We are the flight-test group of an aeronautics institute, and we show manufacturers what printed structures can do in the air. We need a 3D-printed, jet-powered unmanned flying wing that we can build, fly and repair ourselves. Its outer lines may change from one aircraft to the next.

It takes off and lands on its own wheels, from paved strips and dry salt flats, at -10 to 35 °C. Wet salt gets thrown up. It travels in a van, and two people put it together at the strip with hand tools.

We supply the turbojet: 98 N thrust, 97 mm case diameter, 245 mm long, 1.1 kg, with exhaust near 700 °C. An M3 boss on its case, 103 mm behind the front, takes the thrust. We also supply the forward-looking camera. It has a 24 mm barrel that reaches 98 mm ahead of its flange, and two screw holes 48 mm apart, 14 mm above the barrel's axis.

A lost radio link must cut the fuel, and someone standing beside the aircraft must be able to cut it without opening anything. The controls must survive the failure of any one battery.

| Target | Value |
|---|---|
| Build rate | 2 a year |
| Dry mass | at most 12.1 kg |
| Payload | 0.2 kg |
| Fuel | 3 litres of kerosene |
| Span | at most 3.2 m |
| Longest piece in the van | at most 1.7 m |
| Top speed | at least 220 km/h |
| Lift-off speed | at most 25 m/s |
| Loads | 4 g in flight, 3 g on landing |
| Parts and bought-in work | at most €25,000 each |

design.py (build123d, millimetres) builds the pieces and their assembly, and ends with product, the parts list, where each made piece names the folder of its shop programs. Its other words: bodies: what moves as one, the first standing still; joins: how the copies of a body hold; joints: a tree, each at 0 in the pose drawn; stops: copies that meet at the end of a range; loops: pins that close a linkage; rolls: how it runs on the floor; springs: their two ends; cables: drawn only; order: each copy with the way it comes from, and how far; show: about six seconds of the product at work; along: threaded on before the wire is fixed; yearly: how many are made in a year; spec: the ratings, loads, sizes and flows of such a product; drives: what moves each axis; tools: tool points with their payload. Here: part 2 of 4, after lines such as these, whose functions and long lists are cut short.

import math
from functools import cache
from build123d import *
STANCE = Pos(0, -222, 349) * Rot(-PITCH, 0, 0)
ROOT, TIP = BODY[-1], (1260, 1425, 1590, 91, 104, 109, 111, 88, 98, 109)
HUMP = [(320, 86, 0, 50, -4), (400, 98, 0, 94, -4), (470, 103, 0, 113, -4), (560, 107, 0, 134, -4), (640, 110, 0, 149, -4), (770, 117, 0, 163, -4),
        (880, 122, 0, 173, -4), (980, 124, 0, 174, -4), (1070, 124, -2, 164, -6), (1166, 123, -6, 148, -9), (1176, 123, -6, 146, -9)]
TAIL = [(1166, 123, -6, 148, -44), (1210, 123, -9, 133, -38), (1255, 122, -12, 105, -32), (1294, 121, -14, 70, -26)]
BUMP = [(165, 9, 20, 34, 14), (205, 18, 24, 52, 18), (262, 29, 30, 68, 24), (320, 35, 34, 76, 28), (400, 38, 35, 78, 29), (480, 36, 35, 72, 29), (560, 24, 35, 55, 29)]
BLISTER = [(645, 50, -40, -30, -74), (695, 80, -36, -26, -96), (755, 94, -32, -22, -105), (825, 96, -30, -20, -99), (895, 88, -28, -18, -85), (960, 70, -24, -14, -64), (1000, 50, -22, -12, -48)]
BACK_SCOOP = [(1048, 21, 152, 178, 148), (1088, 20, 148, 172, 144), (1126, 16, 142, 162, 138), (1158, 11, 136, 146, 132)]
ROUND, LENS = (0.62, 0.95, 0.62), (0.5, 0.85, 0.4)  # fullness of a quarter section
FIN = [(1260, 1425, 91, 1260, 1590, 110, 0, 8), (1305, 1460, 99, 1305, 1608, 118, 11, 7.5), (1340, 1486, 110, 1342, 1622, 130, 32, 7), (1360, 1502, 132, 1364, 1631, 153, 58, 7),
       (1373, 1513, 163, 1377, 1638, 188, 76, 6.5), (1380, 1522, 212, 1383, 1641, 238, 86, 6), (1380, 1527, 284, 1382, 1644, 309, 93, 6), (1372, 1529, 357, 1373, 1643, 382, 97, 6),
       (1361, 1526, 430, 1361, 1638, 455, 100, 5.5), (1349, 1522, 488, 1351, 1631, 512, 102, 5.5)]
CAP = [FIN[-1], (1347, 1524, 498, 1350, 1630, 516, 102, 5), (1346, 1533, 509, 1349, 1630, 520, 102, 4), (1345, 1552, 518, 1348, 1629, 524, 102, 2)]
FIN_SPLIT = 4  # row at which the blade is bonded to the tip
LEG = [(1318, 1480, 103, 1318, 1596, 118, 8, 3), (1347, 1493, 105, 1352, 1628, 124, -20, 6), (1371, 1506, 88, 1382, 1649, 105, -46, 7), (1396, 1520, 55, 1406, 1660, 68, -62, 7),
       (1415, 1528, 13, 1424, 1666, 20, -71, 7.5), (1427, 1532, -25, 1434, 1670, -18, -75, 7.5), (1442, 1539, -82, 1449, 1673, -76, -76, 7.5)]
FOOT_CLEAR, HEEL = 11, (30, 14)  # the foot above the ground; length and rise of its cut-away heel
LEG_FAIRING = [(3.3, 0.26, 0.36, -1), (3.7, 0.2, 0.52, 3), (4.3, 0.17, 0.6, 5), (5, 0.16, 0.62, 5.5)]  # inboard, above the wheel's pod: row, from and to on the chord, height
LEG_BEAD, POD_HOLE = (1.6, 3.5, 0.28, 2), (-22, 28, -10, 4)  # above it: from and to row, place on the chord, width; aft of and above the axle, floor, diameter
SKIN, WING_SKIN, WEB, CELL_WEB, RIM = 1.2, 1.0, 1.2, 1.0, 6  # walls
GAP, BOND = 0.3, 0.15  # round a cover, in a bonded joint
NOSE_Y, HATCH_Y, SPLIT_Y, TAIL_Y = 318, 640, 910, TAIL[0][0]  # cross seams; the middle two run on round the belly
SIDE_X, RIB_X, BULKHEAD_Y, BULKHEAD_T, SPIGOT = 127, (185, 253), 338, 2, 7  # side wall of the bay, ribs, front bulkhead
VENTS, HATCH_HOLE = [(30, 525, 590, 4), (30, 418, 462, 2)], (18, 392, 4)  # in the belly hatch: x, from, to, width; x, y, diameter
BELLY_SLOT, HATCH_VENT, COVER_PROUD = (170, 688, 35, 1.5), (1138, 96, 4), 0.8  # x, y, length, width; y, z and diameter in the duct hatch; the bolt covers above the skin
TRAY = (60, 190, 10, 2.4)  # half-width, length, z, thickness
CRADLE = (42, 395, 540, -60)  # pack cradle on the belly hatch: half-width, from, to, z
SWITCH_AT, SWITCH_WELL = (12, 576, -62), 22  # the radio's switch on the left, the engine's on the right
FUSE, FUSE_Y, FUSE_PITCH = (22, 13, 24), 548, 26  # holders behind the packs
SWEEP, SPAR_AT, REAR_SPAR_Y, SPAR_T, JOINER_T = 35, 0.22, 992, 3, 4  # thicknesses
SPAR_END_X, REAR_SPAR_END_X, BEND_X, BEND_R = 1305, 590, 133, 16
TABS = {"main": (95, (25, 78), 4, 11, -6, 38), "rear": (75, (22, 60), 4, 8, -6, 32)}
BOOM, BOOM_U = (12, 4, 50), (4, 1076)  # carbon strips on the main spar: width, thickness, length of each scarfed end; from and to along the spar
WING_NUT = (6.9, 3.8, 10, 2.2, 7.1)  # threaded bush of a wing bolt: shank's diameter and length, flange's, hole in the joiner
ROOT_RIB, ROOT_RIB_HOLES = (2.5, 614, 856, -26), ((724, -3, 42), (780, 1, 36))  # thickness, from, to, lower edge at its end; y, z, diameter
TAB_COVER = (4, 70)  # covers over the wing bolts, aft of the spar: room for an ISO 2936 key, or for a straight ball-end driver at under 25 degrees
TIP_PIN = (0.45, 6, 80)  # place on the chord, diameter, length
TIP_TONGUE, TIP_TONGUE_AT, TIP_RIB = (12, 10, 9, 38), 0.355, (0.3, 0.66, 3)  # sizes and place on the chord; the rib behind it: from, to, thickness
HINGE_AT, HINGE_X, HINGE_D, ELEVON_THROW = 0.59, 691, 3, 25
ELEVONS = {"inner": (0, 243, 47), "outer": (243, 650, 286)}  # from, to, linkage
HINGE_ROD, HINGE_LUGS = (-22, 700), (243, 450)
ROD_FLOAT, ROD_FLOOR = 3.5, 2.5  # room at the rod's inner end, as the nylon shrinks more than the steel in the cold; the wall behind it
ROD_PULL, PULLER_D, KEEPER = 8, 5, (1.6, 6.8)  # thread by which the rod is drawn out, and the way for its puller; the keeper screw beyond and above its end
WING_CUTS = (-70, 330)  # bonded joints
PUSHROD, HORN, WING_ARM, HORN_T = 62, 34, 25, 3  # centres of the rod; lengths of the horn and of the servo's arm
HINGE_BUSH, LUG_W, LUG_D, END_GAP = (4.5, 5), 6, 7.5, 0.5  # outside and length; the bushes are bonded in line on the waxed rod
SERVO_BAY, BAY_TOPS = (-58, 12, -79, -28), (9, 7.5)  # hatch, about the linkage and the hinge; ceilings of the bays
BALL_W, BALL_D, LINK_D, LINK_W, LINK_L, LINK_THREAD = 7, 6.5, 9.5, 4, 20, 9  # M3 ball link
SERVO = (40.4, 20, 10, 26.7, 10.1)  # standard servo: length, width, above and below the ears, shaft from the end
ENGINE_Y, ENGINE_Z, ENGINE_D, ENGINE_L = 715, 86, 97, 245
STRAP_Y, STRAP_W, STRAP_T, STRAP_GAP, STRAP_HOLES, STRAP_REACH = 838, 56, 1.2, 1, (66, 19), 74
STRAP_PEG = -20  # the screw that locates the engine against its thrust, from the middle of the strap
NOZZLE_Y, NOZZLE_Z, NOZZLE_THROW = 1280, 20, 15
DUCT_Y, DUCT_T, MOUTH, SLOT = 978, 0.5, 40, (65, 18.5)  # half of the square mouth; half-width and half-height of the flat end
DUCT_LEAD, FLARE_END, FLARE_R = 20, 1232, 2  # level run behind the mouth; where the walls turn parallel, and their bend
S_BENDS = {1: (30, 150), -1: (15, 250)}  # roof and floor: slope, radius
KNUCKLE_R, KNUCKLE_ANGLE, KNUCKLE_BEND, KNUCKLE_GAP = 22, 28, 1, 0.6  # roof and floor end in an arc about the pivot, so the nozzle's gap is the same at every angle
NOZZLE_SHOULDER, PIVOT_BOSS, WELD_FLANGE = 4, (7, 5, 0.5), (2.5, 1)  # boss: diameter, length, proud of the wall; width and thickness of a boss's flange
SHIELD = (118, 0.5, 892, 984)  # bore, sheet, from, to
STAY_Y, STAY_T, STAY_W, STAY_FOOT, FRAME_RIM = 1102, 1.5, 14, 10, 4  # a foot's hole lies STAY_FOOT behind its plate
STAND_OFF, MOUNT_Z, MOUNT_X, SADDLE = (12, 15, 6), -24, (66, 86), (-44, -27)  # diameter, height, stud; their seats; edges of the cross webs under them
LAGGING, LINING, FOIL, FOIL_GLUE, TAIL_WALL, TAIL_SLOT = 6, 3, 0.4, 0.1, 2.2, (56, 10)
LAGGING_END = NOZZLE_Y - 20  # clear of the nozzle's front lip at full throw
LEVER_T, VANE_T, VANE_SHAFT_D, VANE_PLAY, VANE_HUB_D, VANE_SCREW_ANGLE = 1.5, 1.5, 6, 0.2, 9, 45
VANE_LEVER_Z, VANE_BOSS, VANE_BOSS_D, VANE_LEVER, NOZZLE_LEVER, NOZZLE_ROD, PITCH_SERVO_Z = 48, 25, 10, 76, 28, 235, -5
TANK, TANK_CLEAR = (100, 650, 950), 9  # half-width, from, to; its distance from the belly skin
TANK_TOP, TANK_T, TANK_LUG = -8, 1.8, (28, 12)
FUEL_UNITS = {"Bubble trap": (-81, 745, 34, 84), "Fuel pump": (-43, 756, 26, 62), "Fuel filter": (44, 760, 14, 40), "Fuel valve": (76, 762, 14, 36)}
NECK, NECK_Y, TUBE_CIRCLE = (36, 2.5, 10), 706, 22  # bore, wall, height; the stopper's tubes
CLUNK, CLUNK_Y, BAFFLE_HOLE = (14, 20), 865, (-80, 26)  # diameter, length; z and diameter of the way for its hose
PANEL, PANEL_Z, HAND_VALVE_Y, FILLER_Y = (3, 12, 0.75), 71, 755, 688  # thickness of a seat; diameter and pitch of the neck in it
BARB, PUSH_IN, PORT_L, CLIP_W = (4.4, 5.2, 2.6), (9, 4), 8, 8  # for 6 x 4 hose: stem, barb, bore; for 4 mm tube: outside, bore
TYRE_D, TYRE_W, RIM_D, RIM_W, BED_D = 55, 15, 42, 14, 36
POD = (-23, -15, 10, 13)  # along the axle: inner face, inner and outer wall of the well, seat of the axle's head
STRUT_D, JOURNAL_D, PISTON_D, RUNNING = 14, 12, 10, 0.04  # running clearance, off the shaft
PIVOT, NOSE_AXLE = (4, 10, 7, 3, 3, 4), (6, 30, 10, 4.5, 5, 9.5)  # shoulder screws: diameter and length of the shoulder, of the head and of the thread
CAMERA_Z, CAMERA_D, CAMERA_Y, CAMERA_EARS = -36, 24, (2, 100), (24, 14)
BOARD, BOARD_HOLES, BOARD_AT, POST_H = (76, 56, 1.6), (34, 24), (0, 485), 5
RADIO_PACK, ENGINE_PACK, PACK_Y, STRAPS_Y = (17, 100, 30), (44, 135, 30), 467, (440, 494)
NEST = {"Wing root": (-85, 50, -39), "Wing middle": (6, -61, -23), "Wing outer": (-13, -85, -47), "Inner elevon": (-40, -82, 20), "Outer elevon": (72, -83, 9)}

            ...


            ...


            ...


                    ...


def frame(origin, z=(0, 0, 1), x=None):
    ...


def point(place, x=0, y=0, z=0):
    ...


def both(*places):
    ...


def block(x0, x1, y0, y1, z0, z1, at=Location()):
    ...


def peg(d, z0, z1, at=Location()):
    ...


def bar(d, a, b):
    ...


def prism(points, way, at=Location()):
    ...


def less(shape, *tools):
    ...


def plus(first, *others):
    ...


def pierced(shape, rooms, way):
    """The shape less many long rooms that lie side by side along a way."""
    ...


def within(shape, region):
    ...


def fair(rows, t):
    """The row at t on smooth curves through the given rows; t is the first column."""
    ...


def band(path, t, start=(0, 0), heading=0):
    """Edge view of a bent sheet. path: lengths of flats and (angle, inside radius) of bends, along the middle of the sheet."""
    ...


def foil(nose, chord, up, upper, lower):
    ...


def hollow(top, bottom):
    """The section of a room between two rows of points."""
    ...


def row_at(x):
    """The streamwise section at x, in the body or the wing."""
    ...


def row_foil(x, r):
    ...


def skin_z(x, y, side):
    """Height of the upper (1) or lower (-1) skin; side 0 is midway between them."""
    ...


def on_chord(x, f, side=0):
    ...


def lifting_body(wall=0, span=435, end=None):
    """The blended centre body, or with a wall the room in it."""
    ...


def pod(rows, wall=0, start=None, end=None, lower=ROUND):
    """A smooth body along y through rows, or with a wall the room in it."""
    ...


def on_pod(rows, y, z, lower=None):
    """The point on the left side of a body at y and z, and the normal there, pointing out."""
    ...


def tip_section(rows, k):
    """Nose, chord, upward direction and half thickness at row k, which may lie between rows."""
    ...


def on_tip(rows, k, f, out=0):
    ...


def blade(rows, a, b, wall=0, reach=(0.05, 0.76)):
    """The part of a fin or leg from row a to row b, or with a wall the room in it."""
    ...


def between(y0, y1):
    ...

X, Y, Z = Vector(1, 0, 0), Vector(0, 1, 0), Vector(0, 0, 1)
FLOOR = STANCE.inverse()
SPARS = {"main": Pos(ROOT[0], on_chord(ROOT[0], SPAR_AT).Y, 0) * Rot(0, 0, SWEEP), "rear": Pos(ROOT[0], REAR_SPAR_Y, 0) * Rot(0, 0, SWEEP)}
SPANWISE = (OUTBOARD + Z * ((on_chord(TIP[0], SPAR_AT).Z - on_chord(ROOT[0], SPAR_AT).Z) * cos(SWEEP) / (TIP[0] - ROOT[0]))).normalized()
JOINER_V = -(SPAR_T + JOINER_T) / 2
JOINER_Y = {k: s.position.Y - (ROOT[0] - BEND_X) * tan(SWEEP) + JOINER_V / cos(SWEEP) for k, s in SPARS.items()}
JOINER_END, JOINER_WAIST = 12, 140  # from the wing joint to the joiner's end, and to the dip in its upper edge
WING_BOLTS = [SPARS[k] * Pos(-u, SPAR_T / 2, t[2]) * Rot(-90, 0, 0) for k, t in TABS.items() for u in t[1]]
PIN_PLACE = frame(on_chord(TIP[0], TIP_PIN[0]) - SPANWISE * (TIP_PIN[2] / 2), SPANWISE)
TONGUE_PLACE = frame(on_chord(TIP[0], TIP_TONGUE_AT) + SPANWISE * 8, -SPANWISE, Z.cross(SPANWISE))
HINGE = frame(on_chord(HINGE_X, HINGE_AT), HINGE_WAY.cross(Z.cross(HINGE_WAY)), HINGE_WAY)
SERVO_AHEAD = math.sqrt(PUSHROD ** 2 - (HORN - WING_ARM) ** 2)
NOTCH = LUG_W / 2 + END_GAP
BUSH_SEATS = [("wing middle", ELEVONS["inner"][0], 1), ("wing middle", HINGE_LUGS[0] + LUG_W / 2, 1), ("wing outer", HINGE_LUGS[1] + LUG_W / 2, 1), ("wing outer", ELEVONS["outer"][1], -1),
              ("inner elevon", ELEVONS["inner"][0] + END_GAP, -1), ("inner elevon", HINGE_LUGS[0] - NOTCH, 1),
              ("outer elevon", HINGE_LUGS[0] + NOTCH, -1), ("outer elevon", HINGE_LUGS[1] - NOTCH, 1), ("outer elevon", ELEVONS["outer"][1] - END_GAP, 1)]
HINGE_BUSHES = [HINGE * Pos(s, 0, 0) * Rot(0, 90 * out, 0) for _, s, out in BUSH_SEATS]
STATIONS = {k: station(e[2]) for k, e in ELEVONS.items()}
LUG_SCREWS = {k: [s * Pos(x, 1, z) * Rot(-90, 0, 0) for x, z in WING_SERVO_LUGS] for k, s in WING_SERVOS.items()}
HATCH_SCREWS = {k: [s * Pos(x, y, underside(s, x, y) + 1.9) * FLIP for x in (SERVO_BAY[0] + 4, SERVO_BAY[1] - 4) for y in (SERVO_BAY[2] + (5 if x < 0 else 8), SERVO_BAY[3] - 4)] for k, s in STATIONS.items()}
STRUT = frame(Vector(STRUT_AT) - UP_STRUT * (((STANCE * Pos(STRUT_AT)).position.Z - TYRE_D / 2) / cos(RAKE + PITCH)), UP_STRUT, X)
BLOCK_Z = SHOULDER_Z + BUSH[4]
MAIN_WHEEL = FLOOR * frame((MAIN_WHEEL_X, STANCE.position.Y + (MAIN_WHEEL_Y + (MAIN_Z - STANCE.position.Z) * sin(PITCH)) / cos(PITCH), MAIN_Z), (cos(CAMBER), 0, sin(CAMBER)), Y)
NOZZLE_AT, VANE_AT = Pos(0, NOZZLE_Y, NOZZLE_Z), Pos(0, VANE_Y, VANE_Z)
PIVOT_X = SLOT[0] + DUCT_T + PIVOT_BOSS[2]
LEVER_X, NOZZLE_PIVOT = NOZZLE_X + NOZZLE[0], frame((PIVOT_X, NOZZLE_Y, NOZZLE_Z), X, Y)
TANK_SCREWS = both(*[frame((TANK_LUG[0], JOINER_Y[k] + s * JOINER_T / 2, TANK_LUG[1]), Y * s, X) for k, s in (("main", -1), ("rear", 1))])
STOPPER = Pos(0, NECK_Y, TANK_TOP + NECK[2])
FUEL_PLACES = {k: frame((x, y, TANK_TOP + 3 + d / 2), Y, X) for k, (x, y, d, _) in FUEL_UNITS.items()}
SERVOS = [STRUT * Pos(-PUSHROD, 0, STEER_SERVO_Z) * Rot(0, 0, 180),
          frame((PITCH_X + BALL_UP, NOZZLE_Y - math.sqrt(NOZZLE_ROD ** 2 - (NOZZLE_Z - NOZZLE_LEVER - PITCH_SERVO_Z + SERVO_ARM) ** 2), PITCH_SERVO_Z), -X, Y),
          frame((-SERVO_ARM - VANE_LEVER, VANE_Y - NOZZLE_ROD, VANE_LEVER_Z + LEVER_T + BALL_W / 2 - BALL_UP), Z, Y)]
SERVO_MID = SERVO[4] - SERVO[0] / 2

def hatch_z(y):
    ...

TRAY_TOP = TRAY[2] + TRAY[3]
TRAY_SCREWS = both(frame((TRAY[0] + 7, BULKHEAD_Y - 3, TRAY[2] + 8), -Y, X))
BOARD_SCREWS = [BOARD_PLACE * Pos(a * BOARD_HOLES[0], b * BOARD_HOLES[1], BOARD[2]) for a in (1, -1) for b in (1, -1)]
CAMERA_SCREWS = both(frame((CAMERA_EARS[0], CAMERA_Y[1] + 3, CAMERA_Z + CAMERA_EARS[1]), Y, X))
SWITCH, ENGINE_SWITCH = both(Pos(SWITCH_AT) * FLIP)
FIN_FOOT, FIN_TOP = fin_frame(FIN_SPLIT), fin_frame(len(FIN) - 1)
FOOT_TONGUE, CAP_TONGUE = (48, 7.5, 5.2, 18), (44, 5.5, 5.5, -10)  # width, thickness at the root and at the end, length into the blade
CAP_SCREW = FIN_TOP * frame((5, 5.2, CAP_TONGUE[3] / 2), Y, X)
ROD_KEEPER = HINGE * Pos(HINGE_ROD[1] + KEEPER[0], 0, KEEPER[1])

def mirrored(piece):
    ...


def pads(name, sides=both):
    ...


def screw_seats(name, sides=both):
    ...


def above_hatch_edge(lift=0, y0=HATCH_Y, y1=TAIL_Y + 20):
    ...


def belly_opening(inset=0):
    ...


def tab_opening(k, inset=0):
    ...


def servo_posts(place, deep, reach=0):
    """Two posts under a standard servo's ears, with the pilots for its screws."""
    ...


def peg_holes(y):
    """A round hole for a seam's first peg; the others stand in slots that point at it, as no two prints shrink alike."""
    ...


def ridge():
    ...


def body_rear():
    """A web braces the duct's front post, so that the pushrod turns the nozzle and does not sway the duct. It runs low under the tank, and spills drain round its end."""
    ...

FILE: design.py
def make_left_body_rear():
    # With the seat, posts and shelf of the nozzle's pitch servo on its side wall
    place = SERVOS[1]
    deep = SIDE_X + WEB - place.position.X
    with BuildPart() as rear:
        add(body_rear())
        add([block(SERVO_MID - 34, SERVO_MID + 34, -14, 14, -deep - 0.3, 2 - deep, place), block(SERVO_MID - 28, SERVO_MID + 28, SERVO[1] / 2 + 0.4, SERVO[1] / 2 + 2.4, 1 - deep, -1, place)])
        add(servo_posts(place, deep - 1, 3))
        add(peg_holes(SPLIT_Y), mode=Mode.SUBTRACT)
    return rear.part


def make_right_body_rear():
    # With the two arms that carry the vane's servo
    inside = pod(HUMP, SKIN / 2, SPLIT_Y, TAIL_Y - 20)
    with BuildPart() as rear:
        add(body_rear().mirror(Plane.YZ))
        add([within(post, inside) for post in servo_posts(SERVOS[2], 10, 50)])
        add(peg_holes(SPLIT_Y).mirror(Plane.YZ), mode=Mode.SUBTRACT)
    return rear.part


def make_payload_module():
    outside = within(plus(lifting_body(), pod(BUMP)), between(0, NOSE_Y - GAP))
    room = within(plus(lifting_body(SKIN), pod(BUMP, SKIN, 215, 520)), between(0, NOSE_Y + 1))
    wall = less(block(-100, 100, CAMERA_Y[1] - 1.6, CAMERA_Y[1], -100, 100), bar(14, (0, 0, 5), (0, 200, 5)))
    for web in (wall, bar(CAMERA_D + 3.4, (0, 0, CAMERA_Z), (0, CAMERA_Y[1] - 1, CAMERA_Z)), *[peg(8, -13, -3.5, p) for p in CAMERA_SCREWS], *pads("Payload module")):
        room = less(room, web)
    with BuildPart() as nose:
        add(less(outside, room))
        add(within(ridge(), between(0, NOSE_Y - GAP)))
        add(bar(CAMERA_D + 0.4, (0, 0, CAMERA_Z), (0, CAMERA_Y[1] + 1, CAMERA_Z)), mode=Mode.SUBTRACT)
        add([peg(2.3, -11, 0, p) for p in CAMERA_SCREWS] + screw_seats("Payload module"), mode=Mode.SUBTRACT)
        with BuildSketch(Plane(STRUT).offset(BLOCK_Z - 35)):  # slot for the nose leg
            with Locations((0, 20)):
                SlotCenterToCenter(40, STRUT_D + 3, rotation=90)
        extrude(amount=35, mode=Mode.SUBTRACT)
    return nose.part


def hatch_vents():
    return [peg(HATCH_VENT[2], -4, 2, p) for p in both(frame(*on_pod(HUMP, *HATCH_VENT[:2])))]


def hatch(name, y0, y1, scoop=False):
    outside, room = pod(HUMP), pod(HUMP, SKIN, 430, TAIL_Y + 5)
    if scoop:
        outside, room = plus(outside, pod(BACK_SCOOP)), plus(room, pod(BACK_SCOOP, SKIN, BACK_SCOOP[0][0] - 1, 1125))
    hoops = [less(block(-150, 150, y - 0.8, y + 0.8, hatch_z(y) + 18, 200), pod(HUMP, RIM, 600, TAIL_Y + 5)) for y in (y0 + 8, y1 - 20, *([] if scoop else [(y0 + y1) / 2]))]
    with BuildPart() as cover:
        add(less(within(outside, above_hatch_edge(GAP, y0 + GAP, y1 - GAP)), less(room, *hoops, *pads(name))))
        add(screw_seats(name) + (hatch_vents() if scoop else []), mode=Mode.SUBTRACT)
    return cover.part


def make_engine_hatch(): return hatch("Engine hatch", HATCH_Y, SPLIT_Y + GAP / 2)
def make_duct_hatch(): return hatch("Duct hatch", SPLIT_Y - GAP / 2, TAIL_Y, scoop=True)  # parted from the engine hatch


def make_exhaust_cover():
    with BuildPart() as cover:
        add(less(pod(TAIL, start=TAIL_Y + GAP, lower=LENS), less(pod(TAIL, TAIL_WALL, TAIL_Y - 1, TAIL[-1][0] + 1, LENS), *pads("Exhaust cover"))))
        add(screw_seats("Exhaust cover"), mode=Mode.SUBTRACT)
        add(tail_slot(), mode=Mode.SUBTRACT)
    return cover.part


def tail_slot():
    """Drain and cooling slot."""
    with BuildPart() as slot:
        with BuildSketch(Plane.XY.offset(-60)):
            with Locations((0, TAIL[-1][0] - 28)):
                SlotOverall(*TAIL_SLOT)
        extrude(amount=45)
    return slot.part


def make_cover_foil():
    # Foil-faced ceramic felt, right to the rim: it keeps the nozzle's radiant heat off the exhaust cover
    wall, end = TAIL_WALL + FOIL_GLUE, TAIL[-1][0]
    with BuildPart() as foil_lining:
        add(less(pod(TAIL, wall, TAIL_Y + 18, end, LENS), pod(TAIL, wall + LINING, TAIL_Y, end + 1, LENS)))
        add(tail_slot(), mode=Mode.SUBTRACT)
    return foil_lining.part


def make_hatch_foil():
    # Reflecting tape over the shield and the duct, with a window for the scoop
    wall, (y, w) = SKIN + FOIL_GLUE, BACK_SCOOP[0][:2]
    with BuildPart() as foil_lining:
        add(less(within(pod(HUMP, wall, SPLIT_Y), above_hatch_edge(18, SPLIT_Y + 12, TAIL_Y - 24)), pod(HUMP, wall + FOIL, SPLIT_Y)))
        add([block(-w, w, y - 4, BACK_SCOOP[2][0], 100, 200), *hatch_vents()], mode=Mode.SUBTRACT)
    return foil_lining.part


def make_belly_hatch():
    w, y0, y1, z = CRADLE
    region = belly_opening(GAP)
    legs = [block(1 - w, w - 1, y - 0.8, y + 0.8, -120, z - 1) for y in (y0 + 3, PACK_Y, y1 - 3)]
    well = lambda more, z: Solid.extrude(SlotCenterToCenter(2 * SWITCH_AT[0], SWITCH_WELL + more).face().moved(Pos(0, SWITCH_AT[1], z)), -Z * 45)
    well_wall, well_room = well(4, SWITCH_AT[2] + PANEL[0]), well(0, SWITCH_AT[2])
    with BuildPart() as cover:
        add(less(within(lifting_body(), region), less(within(lifting_body(SKIN), block(-70, 70, y0 - 50, y1 + 90, -120, 0)), *legs, *pads("Belly hatch"), well_wall)))
        add([block(-w, w, y0, FUSE_Y + FUSE[1] / 2, z - 2, z), *[block(-w, w, y, y + 2, z - 1, z + 8) for y in (y0, y1 - 2)]])  # pack cradle
        add([well_room, peg(6.4, -4, 1, SWITCH), peg(PANEL[1] + 0.4, -4, 1, ENGINE_SWITCH), *screw_seats("Belly hatch")], mode=Mode.SUBTRACT)
        with BuildSketch(Plane.XY.offset(-120)):
            for x, start, end, width in VENTS:
                with Locations((0, (start + end) / 2)), GridLocations(2 * x, 0, 2, 1):
                    SlotOverall(end - start, width, rotation=90)
            with Locations((0, HATCH_HOLE[1])), GridLocations(2 * HATCH_HOLE[0], 0, 2, 1):
                Circle(HATCH_HOLE[2] / 2)
        extrude(amount=50, mode=Mode.SUBTRACT)
    return cover.part


@cache
def tab_cover(k):
    left = lambda *places: places
    with BuildPart() as cover:
        add(less(within(lifting_body().moved(Pos(0, 0, COVER_PROUD)), tab_opening(k, GAP)), less(within(lifting_body(SKIN), block(-130, 10, -10, TAB_COVER[1] + 10, 0, 70, SPARS[k])), *pads(k, left))))
        add(screw_seats(k, left), mode=Mode.SUBTRACT)
    return cover.part


def make_left_front_bolt_cover(): return tab_cover("main")
def make_left_rear_bolt_cover(): return tab_cover("rear")
def make_right_front_bolt_cover(): return mirrored(tab_cover("main"))
def make_right_rear_bolt_cover(): return mirrored(tab_cover("rear"))


def make_equipment_tray():
    w, length, z, t = TRAY
    with BuildPart() as tray:
        with BuildSketch(Plane.XY.offset(z)):
            with Locations((0, BULKHEAD_Y - 3 + length / 2)):
                RectangleRounded(2 * w, length, 3)
            with Locations(BOARD_AT):
                RectangleRounded(52, 36, 5, mode=Mode.SUBTRACT)
        extrude(amount=t)
        with Locations((0, BULKHEAD_Y - 1.5, z + 7)):  # lip that screws to the bulkhead
            Box(2 * w + 26, 3, 14)
        with Locations(*[(p.position.X, p.position.Y, TRAY_TOP + POST_H / 2) for p in BOARD_SCREWS]):
            Cylinder(3, POST_H)
        add([peg(1.8, -7.5, 0, p) for p in BOARD_SCREWS] + [peg(3.4, -4, 1, p) for p in TRAY_SCREWS], mode=Mode.SUBTRACT)
    return tray.part


def hose_end(kind, z):
    """Outline of a barb or a push-in fitting that stands on z."""
    stem, barb = BARB[0] / 2, BARB[1] / 2
    corners = [(stem, 0), (stem, PORT_L / 2), (barb, PORT_L / 2), (stem - 0.1, PORT_L)] if kind == "barb" else [(PUSH_IN[0] / 2, 0), (PUSH_IN[0] / 2, PORT_L)]
    return [(r, z + h) for r, h in corners]


def make_fuel_tank():
    """For three litres with air above them; shaped to the belly, with its neck, baffle, lugs and clips printed on."""
    w, y0, y1 = TANK
    def hull(inset):
        box = block(inset - w, w - inset, y0 + inset, y1 - inset, -150, TANK_TOP - inset)
        box = box.fillet(14 - inset, box.edges().filter_by(Axis.Z))
        ys = steps(y0 - 10, y1 + 10, 6)
        belly = Solid.make_loft([hollow([Vector(x, y, 10) for y in ys], [Vector(x, y, skin_z(x, y, -1) + TANK_CLEAR + 1.1 * inset) for y in ys]) for x in steps(-w - 5, w + 5, 10)])
        return within(plus(belly, pod(BLISTER, TANK_CLEAR + inset, 660, 960, LENS)), box)
    under_lugs = Pos(0, point(TANK_SCREWS[1], z=-JOINER_T - 5).Y, 0)  # the baffle hangs the fuel from the rear lugs
    baffle = less(block(-w - 2, w + 2, 0, 1.5, -150, 5), *[bar(d, (x, -9, z), (x, 9, z)) for x, z, d in ((0, *BAFFLE_HOLE), (55, -34, 24), (-55, -34, 24), (0, TANK_TOP - 3, 16))]).moved(under_lugs)
    with BuildPart() as tank:
        add(less(hull(0), less(hull(TANK_T), baffle)))
        add(peg(NECK[0] + 2 * NECK[1], -NECK[2] - 1, 0, STOPPER))
        add(peg(NECK[0], -NECK[2] - 5, 1, STOPPER), mode=Mode.SUBTRACT)
        for p in TANK_SCREWS:
            x, y, z = point(p, 0, 0, -JOINER_T - 5)
            add(block(x - 7, x + 7, y - 5, y + 5, TANK_TOP - 0.5, z + 6))
            add(peg(2.3, -JOINER_T - 11, 0, p), mode=Mode.SUBTRACT)
        for name, (_, _, d, length) in FUEL_UNITS.items():
            wall, catch = (1.8, 0.6) if d < 20 else (3.2, 0.8)
            for s in (1, -1):
                span = s * length / 4 - CLIP_W / 2, s * length / 4 + CLIP_W / 2
                clip = plus(peg(d + 2 * wall, *span), block(-d / 5, d / 5, 0, d / 2 + 3.5, *span))
                add(less(clip, peg(d, -99, 99), block(-d, d, -d, -math.sqrt(d * d - (d - 2 * catch) ** 2) / 2, -99, 99)).moved(FUEL_PLACES[name]))
                add(block(-4, 4, PUSH_IN[0] / 2 + GAP, d / 2 + 3.5, -1.2, 1.2, FUEL_PLACES[name] * Pos(0, 0, s * (length / 2 + GAP + 1.2))))  # end stop
    return tank.part


def spar_edges(k, u):
    """Lower and upper edge of a spar at u along it."""
    p = point(SPARS[k], u)
    return [round(skin_z(p.X, p.Y, s) - s * (WING_SKIN + 0.7), 1) for s in (-1, 1)]


def spar_outline(k):
    tab, _, z, half = TABS[k][:4]
    joint = ((TIP[0] if k == "main" else REAR_SPAR_END_X) - ROOT[0]) / cos(SWEEP)
    (low, high), (tip_low, tip_high) = spar_edges(k, 0), spar_edges(k, joint)
    end = [(joint, tip_low + 2), (joint, tip_high - 2)]
    if k == "main":
        reach = (SPAR_END_X - ROOT[0]) / cos(SWEEP)
        middle = (tip_low + tip_high) / 2 + (reach - joint) * SPANWISE.Z + 1
        end = [(joint, tip_low), (reach, middle - 3), (reach, middle + 3), (joint, tip_high)]
    return [(-tab, z - half), (0, low), *end, (0, high), (-tab, z + half)]


def spar(k):
    with BuildPart() as plate:
        with BuildSketch(Plane.XZ):
            Polygon(*spar_outline(k), align=None)
            with Locations(*[(-u, TABS[k][2]) for u in TABS[k][1]]):
                Circle(2.6, mode=Mode.SUBTRACT)  # M5 bolts in shear
        extrude(amount=SPAR_T / 2, both=True)
    return plate.part


def make_main_spar(): return spar("main")
def make_rear_spar(): return spar("rear")


def spar_slot(k):
    outline = spar_outline(k)[1:-1]
    low = len(outline) // 2
    points = [(u + (0.5 if u else -6), -SPAR_T / 2 - BOND, z + (-0.3 if i < low else 0.3) - (0 if u else 6 * SPANWISE.Z)) for i, (u, z) in enumerate(outline)]
    return prism(points, Y * (SPAR_T + 2 * BOND), SPARS[k])


def boom_edges(u):
    """Outer faces of the lower and the upper strip at u along the main spar."""
    ps = [point(SPARS["main"], u, -SPAR_T / 2 - v) for v in (0, BOOM[0] + BOND)]
    return [s * (min(s * skin_z(p.X, p.Y, s) for p in ps) - WING_SKIN - 0.7) for s in (-1, 1)]


BOOM_L = BOOM_U[1] - BOOM_U[0]
BOOM_LINES = [[Vector(u, -SPAR_T / 2 - 0.05, boom_edges(u)[k] + (0.5 - k) * BOOM[1]) for u in BOOM_U] for k in (0, 1)]
BOOMS = [SPARS["main"] * frame((a + b) / 2, -Y, b - a) for a, b in BOOM_LINES]


def make_spar_boom():
    """Stiffens the wing, which carries the aircraft between its tip wheels."""
    w, t, scarf = BOOM
    with BuildPart() as strip:
        with BuildSketch(Plane.XZ):
            Polygon(*[(s * x, z) for s in (1, -1) for x, z in ((BOOM_L / 2, 0), (BOOM_L / 2, 1), (BOOM_L / 2 - scarf, w))[::s]], align=None)
        extrude(amount=t / 2, both=True)
    return strip.part


def main_slot():
    """The slot for the main spar and its strips."""
    corners = [a + (b - a) * f + Z * (s * (BOOM[1] / 2 + BOND)) + Y * 0.2 for (a, b), s in zip(BOOM_LINES, (-1, 1)) for f in (-0.02, 1.02)[::-s]]
    return plus(spar_slot("main"), prism(corners, -Y * (BOOM[0] + 0.2 + BOND), SPARS["main"]))


BEND_TAKE = (BEND_R + JOINER_T / 2) * tan(SWEEP / 2)
JOINER_U = (BEND_X - ROOT[0]) / cos(SWEEP) + JOINER_V * tan(SWEEP) + BEND_TAKE  # where the arms leave the bends


def joiner_arm(k):
    """An arm's outline along the spar: it drops from the raised middle, which clears the tank, to the tab."""
    low, high = spar_edges(k, -JOINER_END)
    return [(JOINER_U, TABS[k][4]), (JOINER_U + 12, TABS[k][4]), (-TABS[k][0], low), (-JOINER_END, low + 1), (-JOINER_END, high - 1), (-JOINER_WAIST, spar_edges(k, -JOINER_WAIST)[1] - 1.5), (JOINER_U + 12, TABS[k][5]), (JOINER_U, TABS[k][5])]


def joiner(k):
    low, high = TABS[k][4:]
    middle = band([BEND_X - BEND_TAKE, (SWEEP, BEND_R), 1], JOINER_T, (0, JOINER_Y[k]))
    with BuildPart() as plate:
        extrude(middle.moved(Pos(0, 0, low)), amount=high - low, dir=Z)
        add(prism([(u, JOINER_V - JOINER_T / 2, z) for u, z in joiner_arm(k)], Y * JOINER_T, SPARS[k]))
        add([peg(WING_NUT[4], -10, 0, p) for p in WING_BOLTS] + [peg(3.4, -5, 1, p) for p in TANK_SCREWS[:2]], mode=Mode.SUBTRACT)
        mirror(about=Plane.YZ)
    return plate.part


def make_front_joiner(): return joiner("main")
def make_rear_joiner(): return joiner("rear")


def make_root_rib():
    """Holds both joiners upright at their bends, and takes the twist of the swept arms into the side wall that it is bonded to."""
    t, y0, y1, low = ROOT_RIB
    edge = lambda side: [(y, round(skin_z(SIDE_X, y, side)) - side * inside) for y, inside in ((y0, 20), (HATCH_Y + 3, RIM + 2), (JOINER_Y["main"] - 6, 3), (ROOT_RIB_HOLES[0][0], 3))]
    with BuildPart() as rib:
        with BuildSketch(Plane.YZ):
            Polygon(*edge(-1), (y1, low), (y1, TABS["rear"][5]), *edge(1)[::-1], align=None)
            for k, y in JOINER_Y.items():
                with Locations((y, TABS[k][4] - 0.1)):
                    Rectangle(JOINER_T + 0.2, 60, align=(Align.CENTER, Align.MIN), mode=Mode.SUBTRACT)
            for y, z, d in ROOT_RIB_HOLES:
                with Locations((y, z)):
                    Circle(d / 2, mode=Mode.SUBTRACT)
        extrude(amount=t / 2, both=True)
    return rib.part


def make_threaded_bush():
    """Tapped M5; it holds the wing bolt right up to the tab."""
    d, length, flange, t, _ = WING_NUT
    return turned((2.5, -length), (d / 2 - 0.3, -length), (d / 2, 0.3 - length), (d / 2, 0), (flange / 2, 0), (flange / 2, t), (2.5, t))


# ================= Wings
@cache
def wing():
    return Solid.make_loft([row_foil(x, row_at(x)) for x in (ROOT[0] + 0.05, TIP[0] - 0.05)], True)


def inset(points, by):
    """A convex polygon, anticlockwise, with its sides moved inward."""
    out = []
    for a, b, c in zip(points[-1:] + points, points, points[1:] + points[:1]):
        n, m = (X.cross(d.normalized()) for d in (b - a, c - b))
        out.append(b + (n + m) * (by / (1 + n.dot(m))))
    return out


def cells(x0, x1, start, end, columns, rows):
    """Cells along the span between two lines of the wing: hexagons in so many rows, or plain boxes where rows is 0."""
    if rows:
        corners = ((2, 0), (1, 1), (-1, 1), (-2, 0), (-1, -1), (1, -1))
        shapes = [[(min(max(3 * c + du, 0), 3 * columns) / (3 * columns), (v + dv) / rows) for du, dv in corners if abs(v + dv) <= rows and (abs(du) < 2 or abs(v) == rows or 0 <= 3 * c + du <= 3 * columns)]
                  for c in range(columns + 1) for v in range(1 - rows - c % 2, rows + 1, 2)]
    else:
        shapes = [[((c + du) / columns, v) for du, v in ((1, -1), (1, 1), (0, 1), (0, -1))] for c in range(columns)]
    return [cell(x0, x1, start, end, shape) for shape in shapes]


def cell(x0, x1, start, end, shape):
    def outline(x):
        points = []
        for u, v in shape:
            f = start(x) + u * (end(x) - start(x))
            middle = on_chord(x, f)
            points.append(middle + Z * (v * (on_chord(x, f, 1).Z - middle.Z - WING_SKIN + CELL_WEB / 2)))
        return Wire.make_polygon(inset(points, CELL_WEB / 2))
    return Solid.make_loft([outline(x0), outline(x1)], True)


def line(f, aft=0):
    """A line of the wing at a chord fraction, moved aft by some millimetres."""
    return lambda x: f + aft / (row_at(x)[2] - row_at(x)[1])


def rear_spar_line(aft):
    return lambda x: (REAR_SPAR_Y + (x - ROOT[0]) * tan(SWEEP) + aft - row_at(x)[1]) / (row_at(x)[2] - row_at(x)[1])


def cove_line(x):
    return line(HINGE_AT, -1.2 * (on_chord(x, HINGE_AT, 1).Z - on_chord(x, HINGE_AT).Z) - 2.5)(x)


SLEEVE, PASSAGE_TO = 3.2, 0.295
OVAL = [(1, -0.4), (1, 0.4), (0.88, 0.8), (0.68, 1), (0.32, 1), (0.12, 0.8), (0, 0.4), (0, -0.4), (0.12, -0.8), (0.32, -1), (0.68, -1), (0.88, -0.8)]

def nose_cells(x0, x1, columns, rows):
    """The cells ahead of the main spar, and the cable passage behind it."""
    ahead = line(SPAR_AT, -SLEEVE - BOOM[0] / cos(SWEEP))
    return [*cells(x0, x1, line(0.015), line(0.06), 1, 0), *cells(x0, x1, line(0.06), ahead, columns, rows), cell(x0, x1, line(SPAR_AT, SLEEVE), line(PASSAGE_TO), OVAL)]


def along_hinge(s0, s1, y0=-600, y1=400):
    return block(s0, s1, y0, y1, -150, 150, HINGE)


def half_depth(s):
    p = point(HINGE, s)
    return (skin_z(p.X, p.Y, 1) - p.Z) * Plane(HINGE).z_dir.Z


def hinge_cone(s0, s1, more):
    return Solid.make_cone(half_depth(s0) + more, half_depth(s1) + more, s1 - s0).moved(HINGE * Pos(s0, 0, 0) * Rot(0, 90, 0))


def hinge_bore(piece=None):
    """The rod's way, which it clears all round, with the seats for this piece's bushes."""
    way = bar(HINGE_D + 0.6, point(HINGE, HINGE_ROD[0] - ROD_FLOAT), point(HINGE, HINGE_ROD[1] + 20))
    seats = [peg(HINGE_BUSH[0] + 0.2, -HINGE_BUSH[1], 0.2, p) for (name, _, _), p in zip(BUSH_SEATS, HINGE_BUSHES) if name == piece]
    return plus(way, *seats) if seats else way


def elevon_recess():
    """The cove that the elevons turn in, less the lugs that carry their rod."""
    s0, s1 = ELEVONS["inner"][0], ELEVONS["outer"][1]
    behind = prism([(s0, -0.6 * half_depth(s0), -60), (s1, -0.6 * half_depth(s1), -60), (s1, 200, -60), (s0, 200, -60)], Z * 120, HINGE)
    lugs = [plus(block(s - LUG_W / 2, s + LUG_W / 2, -20, 0, -3, 3, HINGE), on_hinge(LUG_D, s - LUG_W / 2, s + LUG_W / 2)) for s in HINGE_LUGS]
    return less(plus(behind, hinge_cone(s0, s1, 0.8)), *lugs)


def servo_opening(k, inset=0, top=0):
    x0, x1, y0, y1 = SERVO_BAY
    box = block(x0 + inset, x1 - inset, y0 + inset, y1 - inset, -40, top)
    return box.fillet(4 - inset, box.edges().filter_by(Axis.Z)).moved(STATIONS[k])


SERVO_LEAD = [point(STATIONS["inner"], SERVO_BAY[0] + 20, SERVO_BAY[2] + 3)]  # from the inner servo's bay to the cable passage
SERVO_LEAD.append(on_chord(SERVO_LEAD[0].X - 3, (SPAR_AT + PASSAGE_TO) / 2 + 0.01))


def nested(name, shape):
    with BuildPart() as piece:
        add(shape.moved(Rot(*NEST[name])))
    return piece.part


@cache
def make_left_wing_root():
    x0, x1 = ROOT[0] - 1, 770
    rooms = nose_cells(x0, x1, 4, 3) + cells(x0, x1, line(PASSAGE_TO), line(0.41), 4, 3) + cells(x0, x1, line(0.41), rear_spar_line(-SLEEVE), 3, 2)
    rooms += cells(x0, 660, rear_spar_line(SLEEVE), line(0.76), 3, 2) + cells(x0, 660, line(0.76), line(0.94), 3, 0)
    return nested("Wing root", pierced(within(wing(), along_hinge(-600, WING_CUTS[0] - 0.05)), [*rooms, main_slot(), spar_slot("rear")], SPANWISE))


@cache
def make_left_wing_middle():
    x0, x1 = 540, 1090
    rooms = nose_cells(x0, x1, 2, 2) + cells(x0, x1, line(PASSAGE_TO), cove_line, 5, 2)
    rooms += [within(c, along_hinge(-99, -2)) for c in cells(x0, 720, line(HINGE_AT, 4), line(0.94), 5, 0)] + [within(cells(x0, 720, cove_line, line(HINGE_AT, 4), 1, 0), along_hinge(-99, HINGE_ROD[0] - ROD_FLOAT - ROD_FLOOR))]
    shell = less(within(wing(), along_hinge(WING_CUTS[0] + 0.05, WING_CUTS[1] - 0.05)), elevon_recess(), *[servo_opening(k, top=top) for k, top in zip(STATIONS, BAY_TOPS)])
    shell = pierced(less(shell, hinge_bore("wing middle")), [*rooms, main_slot()], SPANWISE)
    screws = [*HATCH_SCREWS["inner"], *HATCH_SCREWS["outer"]]
    posts = [less(peg(6, p.position.Z + 0.6 - skin_z(p.position.X, p.position.Y, 1), -1.1, p), peg(1.8, -7.5, 0, p)) for p in screws]
    return nested("Wing middle", plus(less(shell, bar(9, *SERVO_LEAD)), *posts))


def pin_seat(more=0):
    return peg(TIP_PIN[1] + 2 * BOND + more, -0.5 - more / 2, TIP_PIN[2] + 0.5 + more / 2, PIN_PLACE)


@cache
def make_left_wing_outer():
    x0, x1 = 930, TIP[0] + 1
    behind = cells(x0, x1, line(PASSAGE_TO), line(0.41), 2, 2) + cells(x0, x1, line(0.41), cove_line, 1, 0)
    rooms = nose_cells(x0, x1, 1, 0) + [less(room, block(TIP[0] - 40, 1400, 0, 2000, 0, 200)) for room in behind]  # solid round the tip's tongue and pin
    shell = pierced(within(wing(), along_hinge(WING_CUTS[1] + 0.05, 900)), [*rooms, main_slot()], SPANWISE)
    return nested("Wing outer", less(less(shell, elevon_recess()), hinge_bore("wing outer"), pin_seat(), tongue(TONGUE_PLACE, TIP_TONGUE, BOND, 0.5)))


def make_right_wing_root(): return mirrored(make_left_wing_root())
def make_right_wing_middle(): return mirrored(make_left_wing_middle())
def make_right_wing_outer(): return mirrored(make_left_wing_outer())


HORN_TENON = (12, 42, 1)  # from, to, top


@cache
def elevon(k):
    s0, s1 = ELEVONS[k][0] + END_GAP, ELEVONS[k][1] - END_GAP
    y0, y1, top = HORN_TENON
    seat = lambda more: block(BALL_W / 2 - more, BALL_W / 2 + HORN_T + more, y0 - more, y1 + more, -30, top + more, STATIONS[k])
    rooms = cells(point(HINGE, s0).X - 80, point(HINGE, s1).X + 10, line(HINGE_AT, 7), line(0.92 if k == "inner" else 0.87), 4 if k == "inner" else 3, 0)
    shape = plus(within(wing(), along_hinge(s0, s1, 0)), hinge_cone(s0, s1, -0.4))
    notches = [block(s - NOTCH, s + NOTCH, -30, 4.4, -30, 30, HINGE) for s in HINGE_LUGS]
    shape = less(shape, within(hinge_cone(s0 - 1, s1 + 1, -1.6), along_hinge(s0 - 1, min(s1 + 1, HINGE_LUGS[1]), -30, -3.5)))
    return nested(k.capitalize() + " elevon", less(less(shape, less(rooms, block(BALL_W / 2 - 1.5, BALL_W / 2 + HORN_T + 1.5, y0 - 2, y1 + 2, -30, 30, STATIONS[k]))), seat(BOND), *notches, hinge_bore(k + " elevon")))


def make_left_inner_elevon(): return elevon("inner")
def make_left_outer_elevon(): return elevon("outer")
def make_right_inner_elevon(): return mirrored(elevon("inner"))
def make_right_outer_elevon(): return mirrored(elevon("outer"))


def make_elevon_horn():
    y0, y1, top = HORN_TENON
    with BuildPart() as horn:
        with BuildSketch(Plane.XZ) as side:
            Polygon((y0, top), (y0, -13), (-6, 2 - HORN), (-4, -5 - HORN), (10, -5 - HORN), (y1, -10), (y1, top), align=None)
            fillet([v for v in side.vertices() if v.Y < 3 - HORN], 3)
            with Locations((0, -HORN)):
                Circle(1.65, mode=Mode.SUBTRACT)
        extrude(amount=HORN_T / 2, both=True)
    return horn.part


@cache
def servo_hatch(k):
    posts = [peg(6, -30, -2, p) for p in LUG_SCREWS[k]]
    inner = less(within(wing().moved(Pos(0, 0, 1.6)), servo_opening(k, -1, 1)), *posts, *[peg(8, -1.1, 5, p) for p in HATCH_SCREWS[k]])
    arm_x = -BALL_W / 2 - HORN_T / 2
    with BuildPart() as cover:
        add(less(within(wing(), servo_opening(k, GAP)), inner))
        add([peg(1.8, -7, 0, p) for p in LUG_SCREWS[k]] + [plus(peg(4.6, 0, 5, p), peg(2.5, -3, 1, p)) for p in HATCH_SCREWS[k]], mode=Mode.SUBTRACT)
        with BuildSketch(Plane(STATIONS[k]).offset(-30)):  # slot for the servo's arm
            with Locations((arm_x, -SERVO_AHEAD)):
                RectangleRounded(HORN_T + 2, 31, 1.5)
        extrude(amount=25, mode=Mode.SUBTRACT)
    return cover.part


def make_left_inner_servo_hatch(): return servo_hatch("inner")
def make_left_outer_servo_hatch(): return servo_hatch("outer")
def make_right_inner_servo_hatch(): return mirrored(servo_hatch("inner"))
def make_right_outer_servo_hatch(): return mirrored(servo_hatch("outer"))


def rod(d, length, chamfered=0.3):
    with BuildPart() as piece:
        Cylinder(d / 2, length, align=(Align.CENTER, Align.CENTER, Align.MIN))
        chamfer(piece.edges().filter_by(GeomType.CIRCLE), chamfered)
    return piece.part


PUSHROD_L, NOZZLE_ROD_L = (c - 2 * (LINK_L - LINK_THREAD) for c in (PUSHROD, NOZZLE_ROD))


def make_hinge_rod(): return rod(HINGE_D, HINGE_ROD[1] - HINGE_ROD[0])
def make_tip_pin(): return rod(*TIP_PIN[1:], 0.5)
def make_pushrod(): return rod(3, PUSHROD_L)
def make_nozzle_rod(): return rod(3, NOZZLE_ROD_L)


# ================= Wing tips
WHEEL_POD = [(-24, -36, 76, 26), (0, -37, 74, 26), (16, -37, 68, 25), (30, -35, 56, 19), (44, -31, 44, 9), (62, -26, 36, 4)]  # above the axle, from, to, depth inboard
BRAKE_LEAD = (on_tip(LEG, 4, 0.66), on_tip(LEG, 4.75, 0.68, -11), point(MAIN_WHEEL, 30, 14, -27), point(MAIN_WHEEL, 13, 6, -14))


def tongue(place, sizes, more=0, beyond=0):
    """A tongue, or with more and beyond its socket."""
    w, root, end, length = sizes
    half = [((root + (end - root) * z / length) / 2 + more, z) for z in (math.copysign(2, -length), length + math.copysign(beyond, length))]
    return prism([(-w / 2 - more, s * y, z) for s in (1, -1) for y, z in half[::s]], X * (w + 2 * more), place)


def countersink(place, d, deep):
    return turned((0, -deep), (d / 2, -deep), (d / 2, d / 2 - 2.55), (2.55, 0), (2.55, 2), (0, 2)).moved(place)


def on_hinge(d, s0, s1):
    return bar(d, point(HINGE, s0), point(HINGE, s1))


def leg_fairings():
    """The narrow fairing on the leg's inner face, and the bead that runs up from it."""
    sections, (k0, k1, f, w) = [], LEG_BEAD
    for k, start, end, height in LEG_FAIRING:
        _, chord, up, t = tip_section(LEG, k)
        sections.append(foil(on_tip(LEG, k, start, -4), chord * (end - start), up, (1, 0.8, 0.3), (4 - t - height, 0.75 * (4 - t - height), -0.3)))
    sunk = [on_tip(LEG, k, f, 0.3 - tip_section(LEG, k)[3]) for k in steps(k0, k1, 5)]
    return Solid.make_loft(sections), Solid.make_loft([Wire.make_circle(w / 2, Plane(p, z_dir=sunk[-1] - sunk[0])) for p in sunk])


@cache
def make_left_wing_tip():
    """The stub that forks into the fin's root and the leg, with the wheel's pod."""
    fairing = Solid.make_loft([foil(Vector(a, h, 5 - max(h, 0) / 30), Vector(b - a, 0, 3), Z, (3, 2, 0.5), (-d - 2, -0.72 * d, -0.5)) for h, a, b, d in (fair(WHEEL_POD, h) for h in steps(-24, 62, 8))]).moved(MAIN_WHEEL)
    heel = FLOOR * Pos(0, (STANCE * Pos(LEG[-1][3:6])).position.Y + 5 - HEEL[0], FOOT_CLEAR) * Rot(math.degrees(math.atan2(HEEL[1], HEEL[0])), 0, 0)
    outside = less(plus(plus(blade(FIN, 0, FIN_SPLIT), blade(LEG, 0, len(LEG) - 1)), fairing), block(1300, 1500, 1100, 1600, -50, FOOT_CLEAR, FLOOR), block(1300, 1500, -20, 80, -50, 0, heel))
    stub = less(blade(FIN, -0.05, 1.4, 1.4), block(1000, 1300, -SPAR_T / 2 - 1.6, SPAR_T / 2 + 1.6, 0, 200, SPARS["main"]), block(-4.6, 4.6, -20, 20, 0, 200, frame(PIN_PLACE.position, SPANWISE, Z.cross(SPANWISE))))
    stub = less(stub, plus(on_hinge(PULLER_D + 2.4, 640, 750), peg(7, -KEEPER[1], 3, ROD_KEEPER)))
    stub = less(stub, block(TIP[0] - 9, TIP[0] + TIP_RIB[2], *[on_chord(TIP[0], f).Y for f in TIP_RIB[:2]], 0, 200))
    rod_way = plus(hinge_bore(), on_hinge(PULLER_D, HINGE_ROD[1] - ROD_PULL, 800))
    fork = on_tip(LEG, 1, 0.33)
    well = plus(peg(TYRE_D + 4, -9, 9), peg(35, POD[1], POD[2]), block(-TYRE_D / 2 - 2, TYRE_D / 2 + 2, -40, 0, -9, 9), block(-17.5, 17.5, -40, 0, POD[1], POD[2])).moved(MAIN_WHEEL)
    with BuildPart() as tip:
        add(plus(outside, tongue(FIN_FOOT, FOOT_TONGUE)))
        for trim in leg_fairings():
            add(trim)
        add(peg(POD_HOLE[3], -40, POD_HOLE[2], MAIN_WHEEL * Pos(*POD_HOLE[:2], 0)), mode=Mode.SUBTRACT)
        for room in (stub, blade(FIN, 1.2, FIN_SPLIT - 0.15, 4, (0.24, 0.42)), blade(LEG, 1.5, 4.3, 2), well, spar_slot("main"), pin_seat(), peg(3.4, -9, 30, FIN_FOOT), rod_way, countersink(ROD_KEEPER, 1.9, KEEPER[1]),
                     bar(5, on_tip(FIN, 1.3, 0.33), fork + X), bar(5.2, fork - X, on_tip(LEG, 1.7, 0.33)), bar(5, *BRAKE_LEAD[:2]), bar(5, *BRAKE_LEAD[2:])):
            add(room, mode=Mode.SUBTRACT)
        add([peg(4.2, 0, 30, MAIN_WHEEL), peg(8.4, POD[3], 31, MAIN_WHEEL), peg(5, -40, POD[1] + 1, MAIN_WHEEL)], mode=Mode.SUBTRACT)  # axle, its head, its insert
        add(tongue(TONGUE_PLACE, TIP_TONGUE))
    return tip.part


@cache
def make_left_fin():
    with BuildPart() as fin:
        add(blade(FIN, FIN_SPLIT + 0.002, len(FIN) - 1.002))
        for room in (blade(FIN, FIN_SPLIT + 0.4, len(FIN) - 1.2, WING_SKIN), tongue(FIN_FOOT, FOOT_TONGUE, BOND, 6), tongue(FIN_TOP, CAP_TONGUE, BOND, 6), countersink(CAP_SCREW, 2.7, 4)):
            add(room, mode=Mode.SUBTRACT)
    return fin.part


AERIALS, AERIAL_L = (-6, 16), 38  # the cap comes off with its receiver after one screw; the whiskers stand straight


@cache
def make_left_fin_cap():
    with BuildPart() as cap:
        add(plus(blade(CAP, 0, len(CAP) - 1), tongue(FIN_TOP, CAP_TONGUE)))
        add([peg(1.9, -12, 0, CAP_SCREW), *[peg(2, -20, 40, FIN_TOP * Pos(x, 0, 0)) for x in AERIALS]], mode=Mode.SUBTRACT)
    return cap.part


def make_right_wing_tip(): return mirrored(make_left_wing_tip())
def make_right_fin(): return mirrored(make_left_fin())
def make_right_fin_cap(): return mirrored(make_left_fin_cap())


def turned(*profile):
    """A body about z from (radius, z) corners."""
    with BuildPart() as piece:
        with BuildSketch(Plane.XZ):
            Polygon(*profile, align=None)
        revolve(axis=Axis.Z)
    return piece.part


STRAP_BEND, STRAP_STEP, STRAP_WINDOW, STRAP_WINDOW_ANGLE, FOOT_WRAP = 2, 1.5, 24, 40, 28
EAR_Z = (STRAP_GAP + STRAP_T) / 2


def strap_ear(radius):
    """Length of a flat ear and the angle of its bend, for a band of this inside radius."""
    r = STRAP_BEND + STRAP_T / 2
    centres = radius + STRAP_T / 2 + r
    angle = math.degrees(math.acos((EAR_Z + r) / math.hypot(centres, STRAP_STEP)) - math.atan2(STRAP_STEP, centres))
    return STRAP_REACH - centres * sin(angle) - STRAP_STEP * cos(angle), angle


(STRAP_EAR, STRAP_ANGLE), (FOOT_EAR, FOOT_ANGLE) = strap_ear(ENGINE_D / 2), strap_ear(ENGINE_D / 2 + STRAP_T)
STRAP_PATH = [STRAP_EAR, (STRAP_ANGLE, STRAP_BEND), STRAP_STEP, (-180 - 2 * STRAP_ANGLE, ENGINE_D / 2), STRAP_STEP, (STRAP_ANGLE, STRAP_BEND), STRAP_EAR]
FOOT_PATH = [FOOT_EAR, (FOOT_ANGLE, STRAP_BEND), STRAP_STEP, (-FOOT_WRAP, ENGINE_D / 2 + STRAP_T)]


def strap(path, closed=False):
    with BuildPart() as piece:
        extrude(Plane.XZ * band(path, STRAP_T, (-STRAP_REACH, EAR_Z)), amount=STRAP_W / 2, both=True)
        if closed:
            with BuildSketch(Plane.XZ):
                Polygon((0, 0), *[(ENGINE_D * sin(a), ENGINE_D * cos(a)) for a in (STRAP_WINDOW_ANGLE, 0, -STRAP_WINDOW_ANGLE)], align=None)
            extrude(amount=STRAP_WINDOW / 2, both=True, mode=Mode.SUBTRACT)
            add(peg(3.2, 0, ENGINE_D, Pos(0, STRAP_PEG, 0)), mode=Mode.SUBTRACT)
        with Locations(*[(-STRAP_HOLES[0], s * STRAP_HOLES[1]) for s in (1, -1)]):
            Hole(2.25)
    return piece.part


def make_engine_strap(): return strap(STRAP_PATH, closed=True)  # the bolts of the right rail draw its slit shut on the engine's case
def make_strap_foot(): return strap(FOOT_PATH)


# The S-duct is welded from four sheets. Its mouth draws the bay's air through the shield, round the turbine's case.
FLARE = math.degrees(math.atan2(SLOT[0] - MOUTH, FLARE_END - DUCT_Y))
FLARE_TAKE = (FLARE_R + DUCT_T / 2) * tan(FLARE / 2)
VANE_BORE = VANE_SHAFT_D + VANE_PLAY  # reamed through both bosses after welding; it runs on boron nitride paste


def wall_x(y):
    """Inner face of the duct's left wall."""
    return MOUTH + (min(y, FLARE_END) - DUCT_Y) * tan(FLARE)


def duct_path(side):
    """Flats and bends of the roof (1) or the floor (-1), from the mouth to the knuckle."""
    (slope, radius), half, a = S_BENDS[side], DUCT_T / 2, KNUCKLE_ANGLE
    ramp = (ENGINE_Z - NOZZLE_Z + side * (MOUTH - SLOT[1]) - 2 * (radius + half) * (1 - cos(slope))) / sin(slope)
    step = ((KNUCKLE_R + half) * cos(a) - SLOT[1] - half - (KNUCKLE_BEND + half) * (1 - cos(a))) / sin(a)
    level = NOZZLE_Y - (KNUCKLE_R + KNUCKLE_BEND + DUCT_T) * sin(a) - step * cos(a) - DUCT_Y - DUCT_LEAD - 2 * (radius + half) * sin(slope) - ramp * cos(slope)
    return [DUCT_LEAD, (-slope, radius), ramp, (slope, radius), level, (side * a, KNUCKLE_BEND), step, (-2 * side * a, KNUCKLE_R)]


def duct_edge(side, t=DUCT_T, path=None):
    return band(path or duct_path(side), t, (DUCT_Y, ENGINE_Z + side * (MOUTH + DUCT_T / 2)))


def side_view(roof, floor):
    """The edges of roof and floor with all that lies between them."""
    ends = [sorted(edge.edges().filter_by(GeomType.LINE), key=lambda e: e.center().X) for edge in (roof, floor)]
    ties = [Edge.make_line(*[min((e[k] @ 0, e[k] @ 1), key=lambda p: -s * p.Y) for e, s in zip(ends, (1, -1))]) for k in (0, -1)]
    skins = [max(Wire.combine([e for e in edge.edges() if e not in (end[0], end[-1])]), key=lambda w: s * w.center().Y) for edge, end, s in zip((roof, floor), ends, (1, -1))]
    return Face(Wire.combine([*skins[0].edges(), *skins[1].edges(), *ties])[0])


def duct_plan(more=0):
    half = [(wall_x(y) + more, y) for y in (DUCT_Y - 1, FLARE_END, NOZZLE_Y + KNUCKLE_R)]
    return prism([(s * x, y, -50) for s in (1, -1) for x, y in half[::s]], Z * 200)


def duct_skin(side):
    with BuildPart() as skin:
        extrude(Plane.YZ * duct_edge(side), amount=SLOT[0] + 1, both=True)
        add(duct_plan(), mode=Mode.INTERSECT)
        add(peg(VANE_BORE, -VANE_BOSS, VANE_BOSS, VANE_AT), mode=Mode.SUBTRACT)
    return skin.part


def make_duct_roof(): return duct_skin(1)
def make_duct_floor(): return duct_skin(-1)


@cache
def make_left_duct_wall():
    plan = band([(FLARE_END - DUCT_Y + 1) / cos(FLARE) - FLARE_TAKE, (FLARE, FLARE_R), NOZZLE_Y + KNUCKLE_R - FLARE_END], DUCT_T, (wall_x(DUCT_Y - 1) + DUCT_T / 2, DUCT_Y - 1), 90 - FLARE)
    with BuildPart() as wall:
        extrude(Plane.YZ * side_view(duct_edge(1), duct_edge(-1)), amount=PIVOT_X, dir=X)
        extrude(plan, amount=200, both=True, mode=Mode.INTERSECT)
        add(peg(PIVOT_BOSS[0] + 0.2, -5, 1, NOZZLE_PIVOT), mode=Mode.SUBTRACT)
    return wall.part


def make_right_duct_wall(): return mirrored(make_left_duct_wall())


def make_pivot_boss():
    """Tapped M3; its thin flange is welded to the inside of the wall."""
    (d, length, proud), (w, t) = PIVOT_BOSS, WELD_FLANGE
    r, z = d / 2, -proud - DUCT_T
    return turned((1.5, -length), (r, -length), (r, z - t), (r + w, z - t), (r + w, z), (r, z), (r, 0), (1.5, 0))


VANE_BOSS_L = VANE_BOSS - SLOT[1] - DUCT_T


def make_vane_boss():
    r, (w, t) = VANE_BOSS_D / 2, WELD_FLANGE
    return turned((VANE_BORE / 2, 0), (r + w, 0), (r + w, t), (r, t), (r, VANE_BOSS_L), (VANE_BORE / 2, VANE_BOSS_L))


def duct_wrap(more):
    """The duct's outside as far as the knuckle, grown by more."""
    grown = lambda side: [(step[0], step[1] - more) if isinstance(step, tuple) else step for step in duct_path(side)[:5]]
    outline = side_view(*[duct_edge(side, DUCT_T + 2 * more, grown(side)) for side in (1, -1)])
    return within(Solid.extrude(Plane.YZ.offset(-100) * outline, X * 200), duct_plan(DUCT_T + more))


def make_duct_lagging():
    # Laced on with stainless wire; its foil stays near 150 C over the 700 C duct
    start, end = SHIELD[3] + STAY_T + GAP, LAGGING_END
    with BuildPart() as quilt:
        add(within(duct_wrap(LAGGING), between(start, end)))
        chamfer([e for e in quilt.edges() if abs((e @ 0).Y - (e @ 1).Y) > 1], LAGGING / 2)
        add([duct_wrap(0.02), peg(VANE_BOSS_D + 2 * WELD_FLANGE[0] + 1, -40, 40, VANE_AT)], mode=Mode.SUBTRACT)
        add(block(-100, 100, STAY_Y - GAP, STAY_Y + STAY_T + GAP, STAY_TOP - STAY_W - 1, STAY_TOP + 1), mode=Mode.SUBTRACT)
    return quilt.part


SHIELD_PATH = [(359.8, SHIELD[0] / 2)]


def make_heat_shield():
    """The firewall: a rolled sleeve round the turbine, its cone and the open jet, welded to the duct's frame."""
    d, t, y0, y1 = SHIELD
    with BuildPart() as shield:
        extrude(Plane.XZ.offset(-y0) * band(SHIELD_PATH, t, (0, ENGINE_Z + (d + t) / 2), 180), amount=y1 - y0, dir=Y)
    return shield.part


STAY_BEND, STAY_TOP, STAY_KNEE_R = STAY_T, 46, 6
FOOT_Z = MOUNT_Z + STAND_OFF[1]
LEG_Z = FOOT_Z + STAY_T + STAY_BEND  # where a leg leaves the bend of its foot


def frame_outline():
    """A ring that shuts the shield round the duct's mouth, on two legs; a wet start drains by the hole at its foot."""
    x, w = MOUNT_X[0], STAY_W / 2
    with BuildSketch() as outline:
        with Locations((0, ENGINE_Z)):
            Circle(SHIELD[0] / 2 + FRAME_RIM)
        Polygon((x - w, LEG_Z), (x + w, LEG_Z), (x + w, LEG_Z + 6), (MOUTH + w, ENGINE_Z - MOUTH + 6), (MOUTH - 3 * w, ENGINE_Z - MOUTH - 6), (x - w, LEG_Z + 6), align=None)
        mirror(about=Plane.YZ)
        with Locations((0, ENGINE_Z)):
            Rectangle(2 * (wall_x(SHIELD[3] + STAY_T) + DUCT_T) + 0.1, 2 * (MOUTH + DUCT_T) + 0.1, mode=Mode.SUBTRACT)
            with Locations((0, 2.5 - SHIELD[0] / 2)):
                Circle(2, mode=Mode.SUBTRACT)
    return outline.sketch


def stay_outline():
    """Two legs on a tie bar: they carry the jet's downward push, pass little heat, and lean as the hot duct grows."""
    x, w, wall = MOUNT_X[1], STAY_W / 2, wall_x(STAY_Y + STAY_T) + DUCT_T + 0.02
    knee = wall + LAGGING + 2
    half = [(x - w, LEG_Z + 6), (x - w, LEG_Z), (x + w, LEG_Z), (x + w, LEG_Z + 12), (knee + STAY_W, STAY_TOP), (wall, STAY_TOP), (wall, STAY_TOP - STAY_W), (knee + 3, STAY_TOP - STAY_W), (x - w, LEG_Z + 12)]
    with BuildSketch() as outline:
        Polygon(*half, *[(-u, z) for u, z in half[::-1]], align=None)
        fillet([v for v in outline.vertices() if abs(v.X) > knee and abs(v.Y - STAY_TOP + STAY_W) < 0.01], STAY_KNEE_R)
    return outline.sketch


def standing(outline, x, y):
    """A plate across the aircraft at y, with its two feet folded aft."""
    foot = band([(90, STAY_BEND), STAY_FOOT + STAY_W / 2 - STAY_BEND - STAY_T], STAY_T, (y + STAY_T / 2, LEG_Z), -90)
    with BuildPart() as plate:
        extrude(Plane.XZ.offset(-y) * outline, amount=STAY_T, dir=Y)
        for side in (1, -1):
            extrude(Plane.YZ.offset(side * x) * foot, amount=STAY_W / 2, both=True)
            add(peg(4.5, -1, 2, Pos(side * x, y + STAY_FOOT, FOOT_Z)), mode=Mode.SUBTRACT)
    return plate.part


def make_duct_frame(): return standing(frame_outline(), MOUNT_X[0], SHIELD[3])
def make_duct_stay(): return standing(stay_outline(), MOUNT_X[1], STAY_Y)


PIVOT_HOLE, NOZZLE_R = PIVOT[0] + 0.2, KNUCKLE_R + DUCT_T + KNUCKLE_GAP
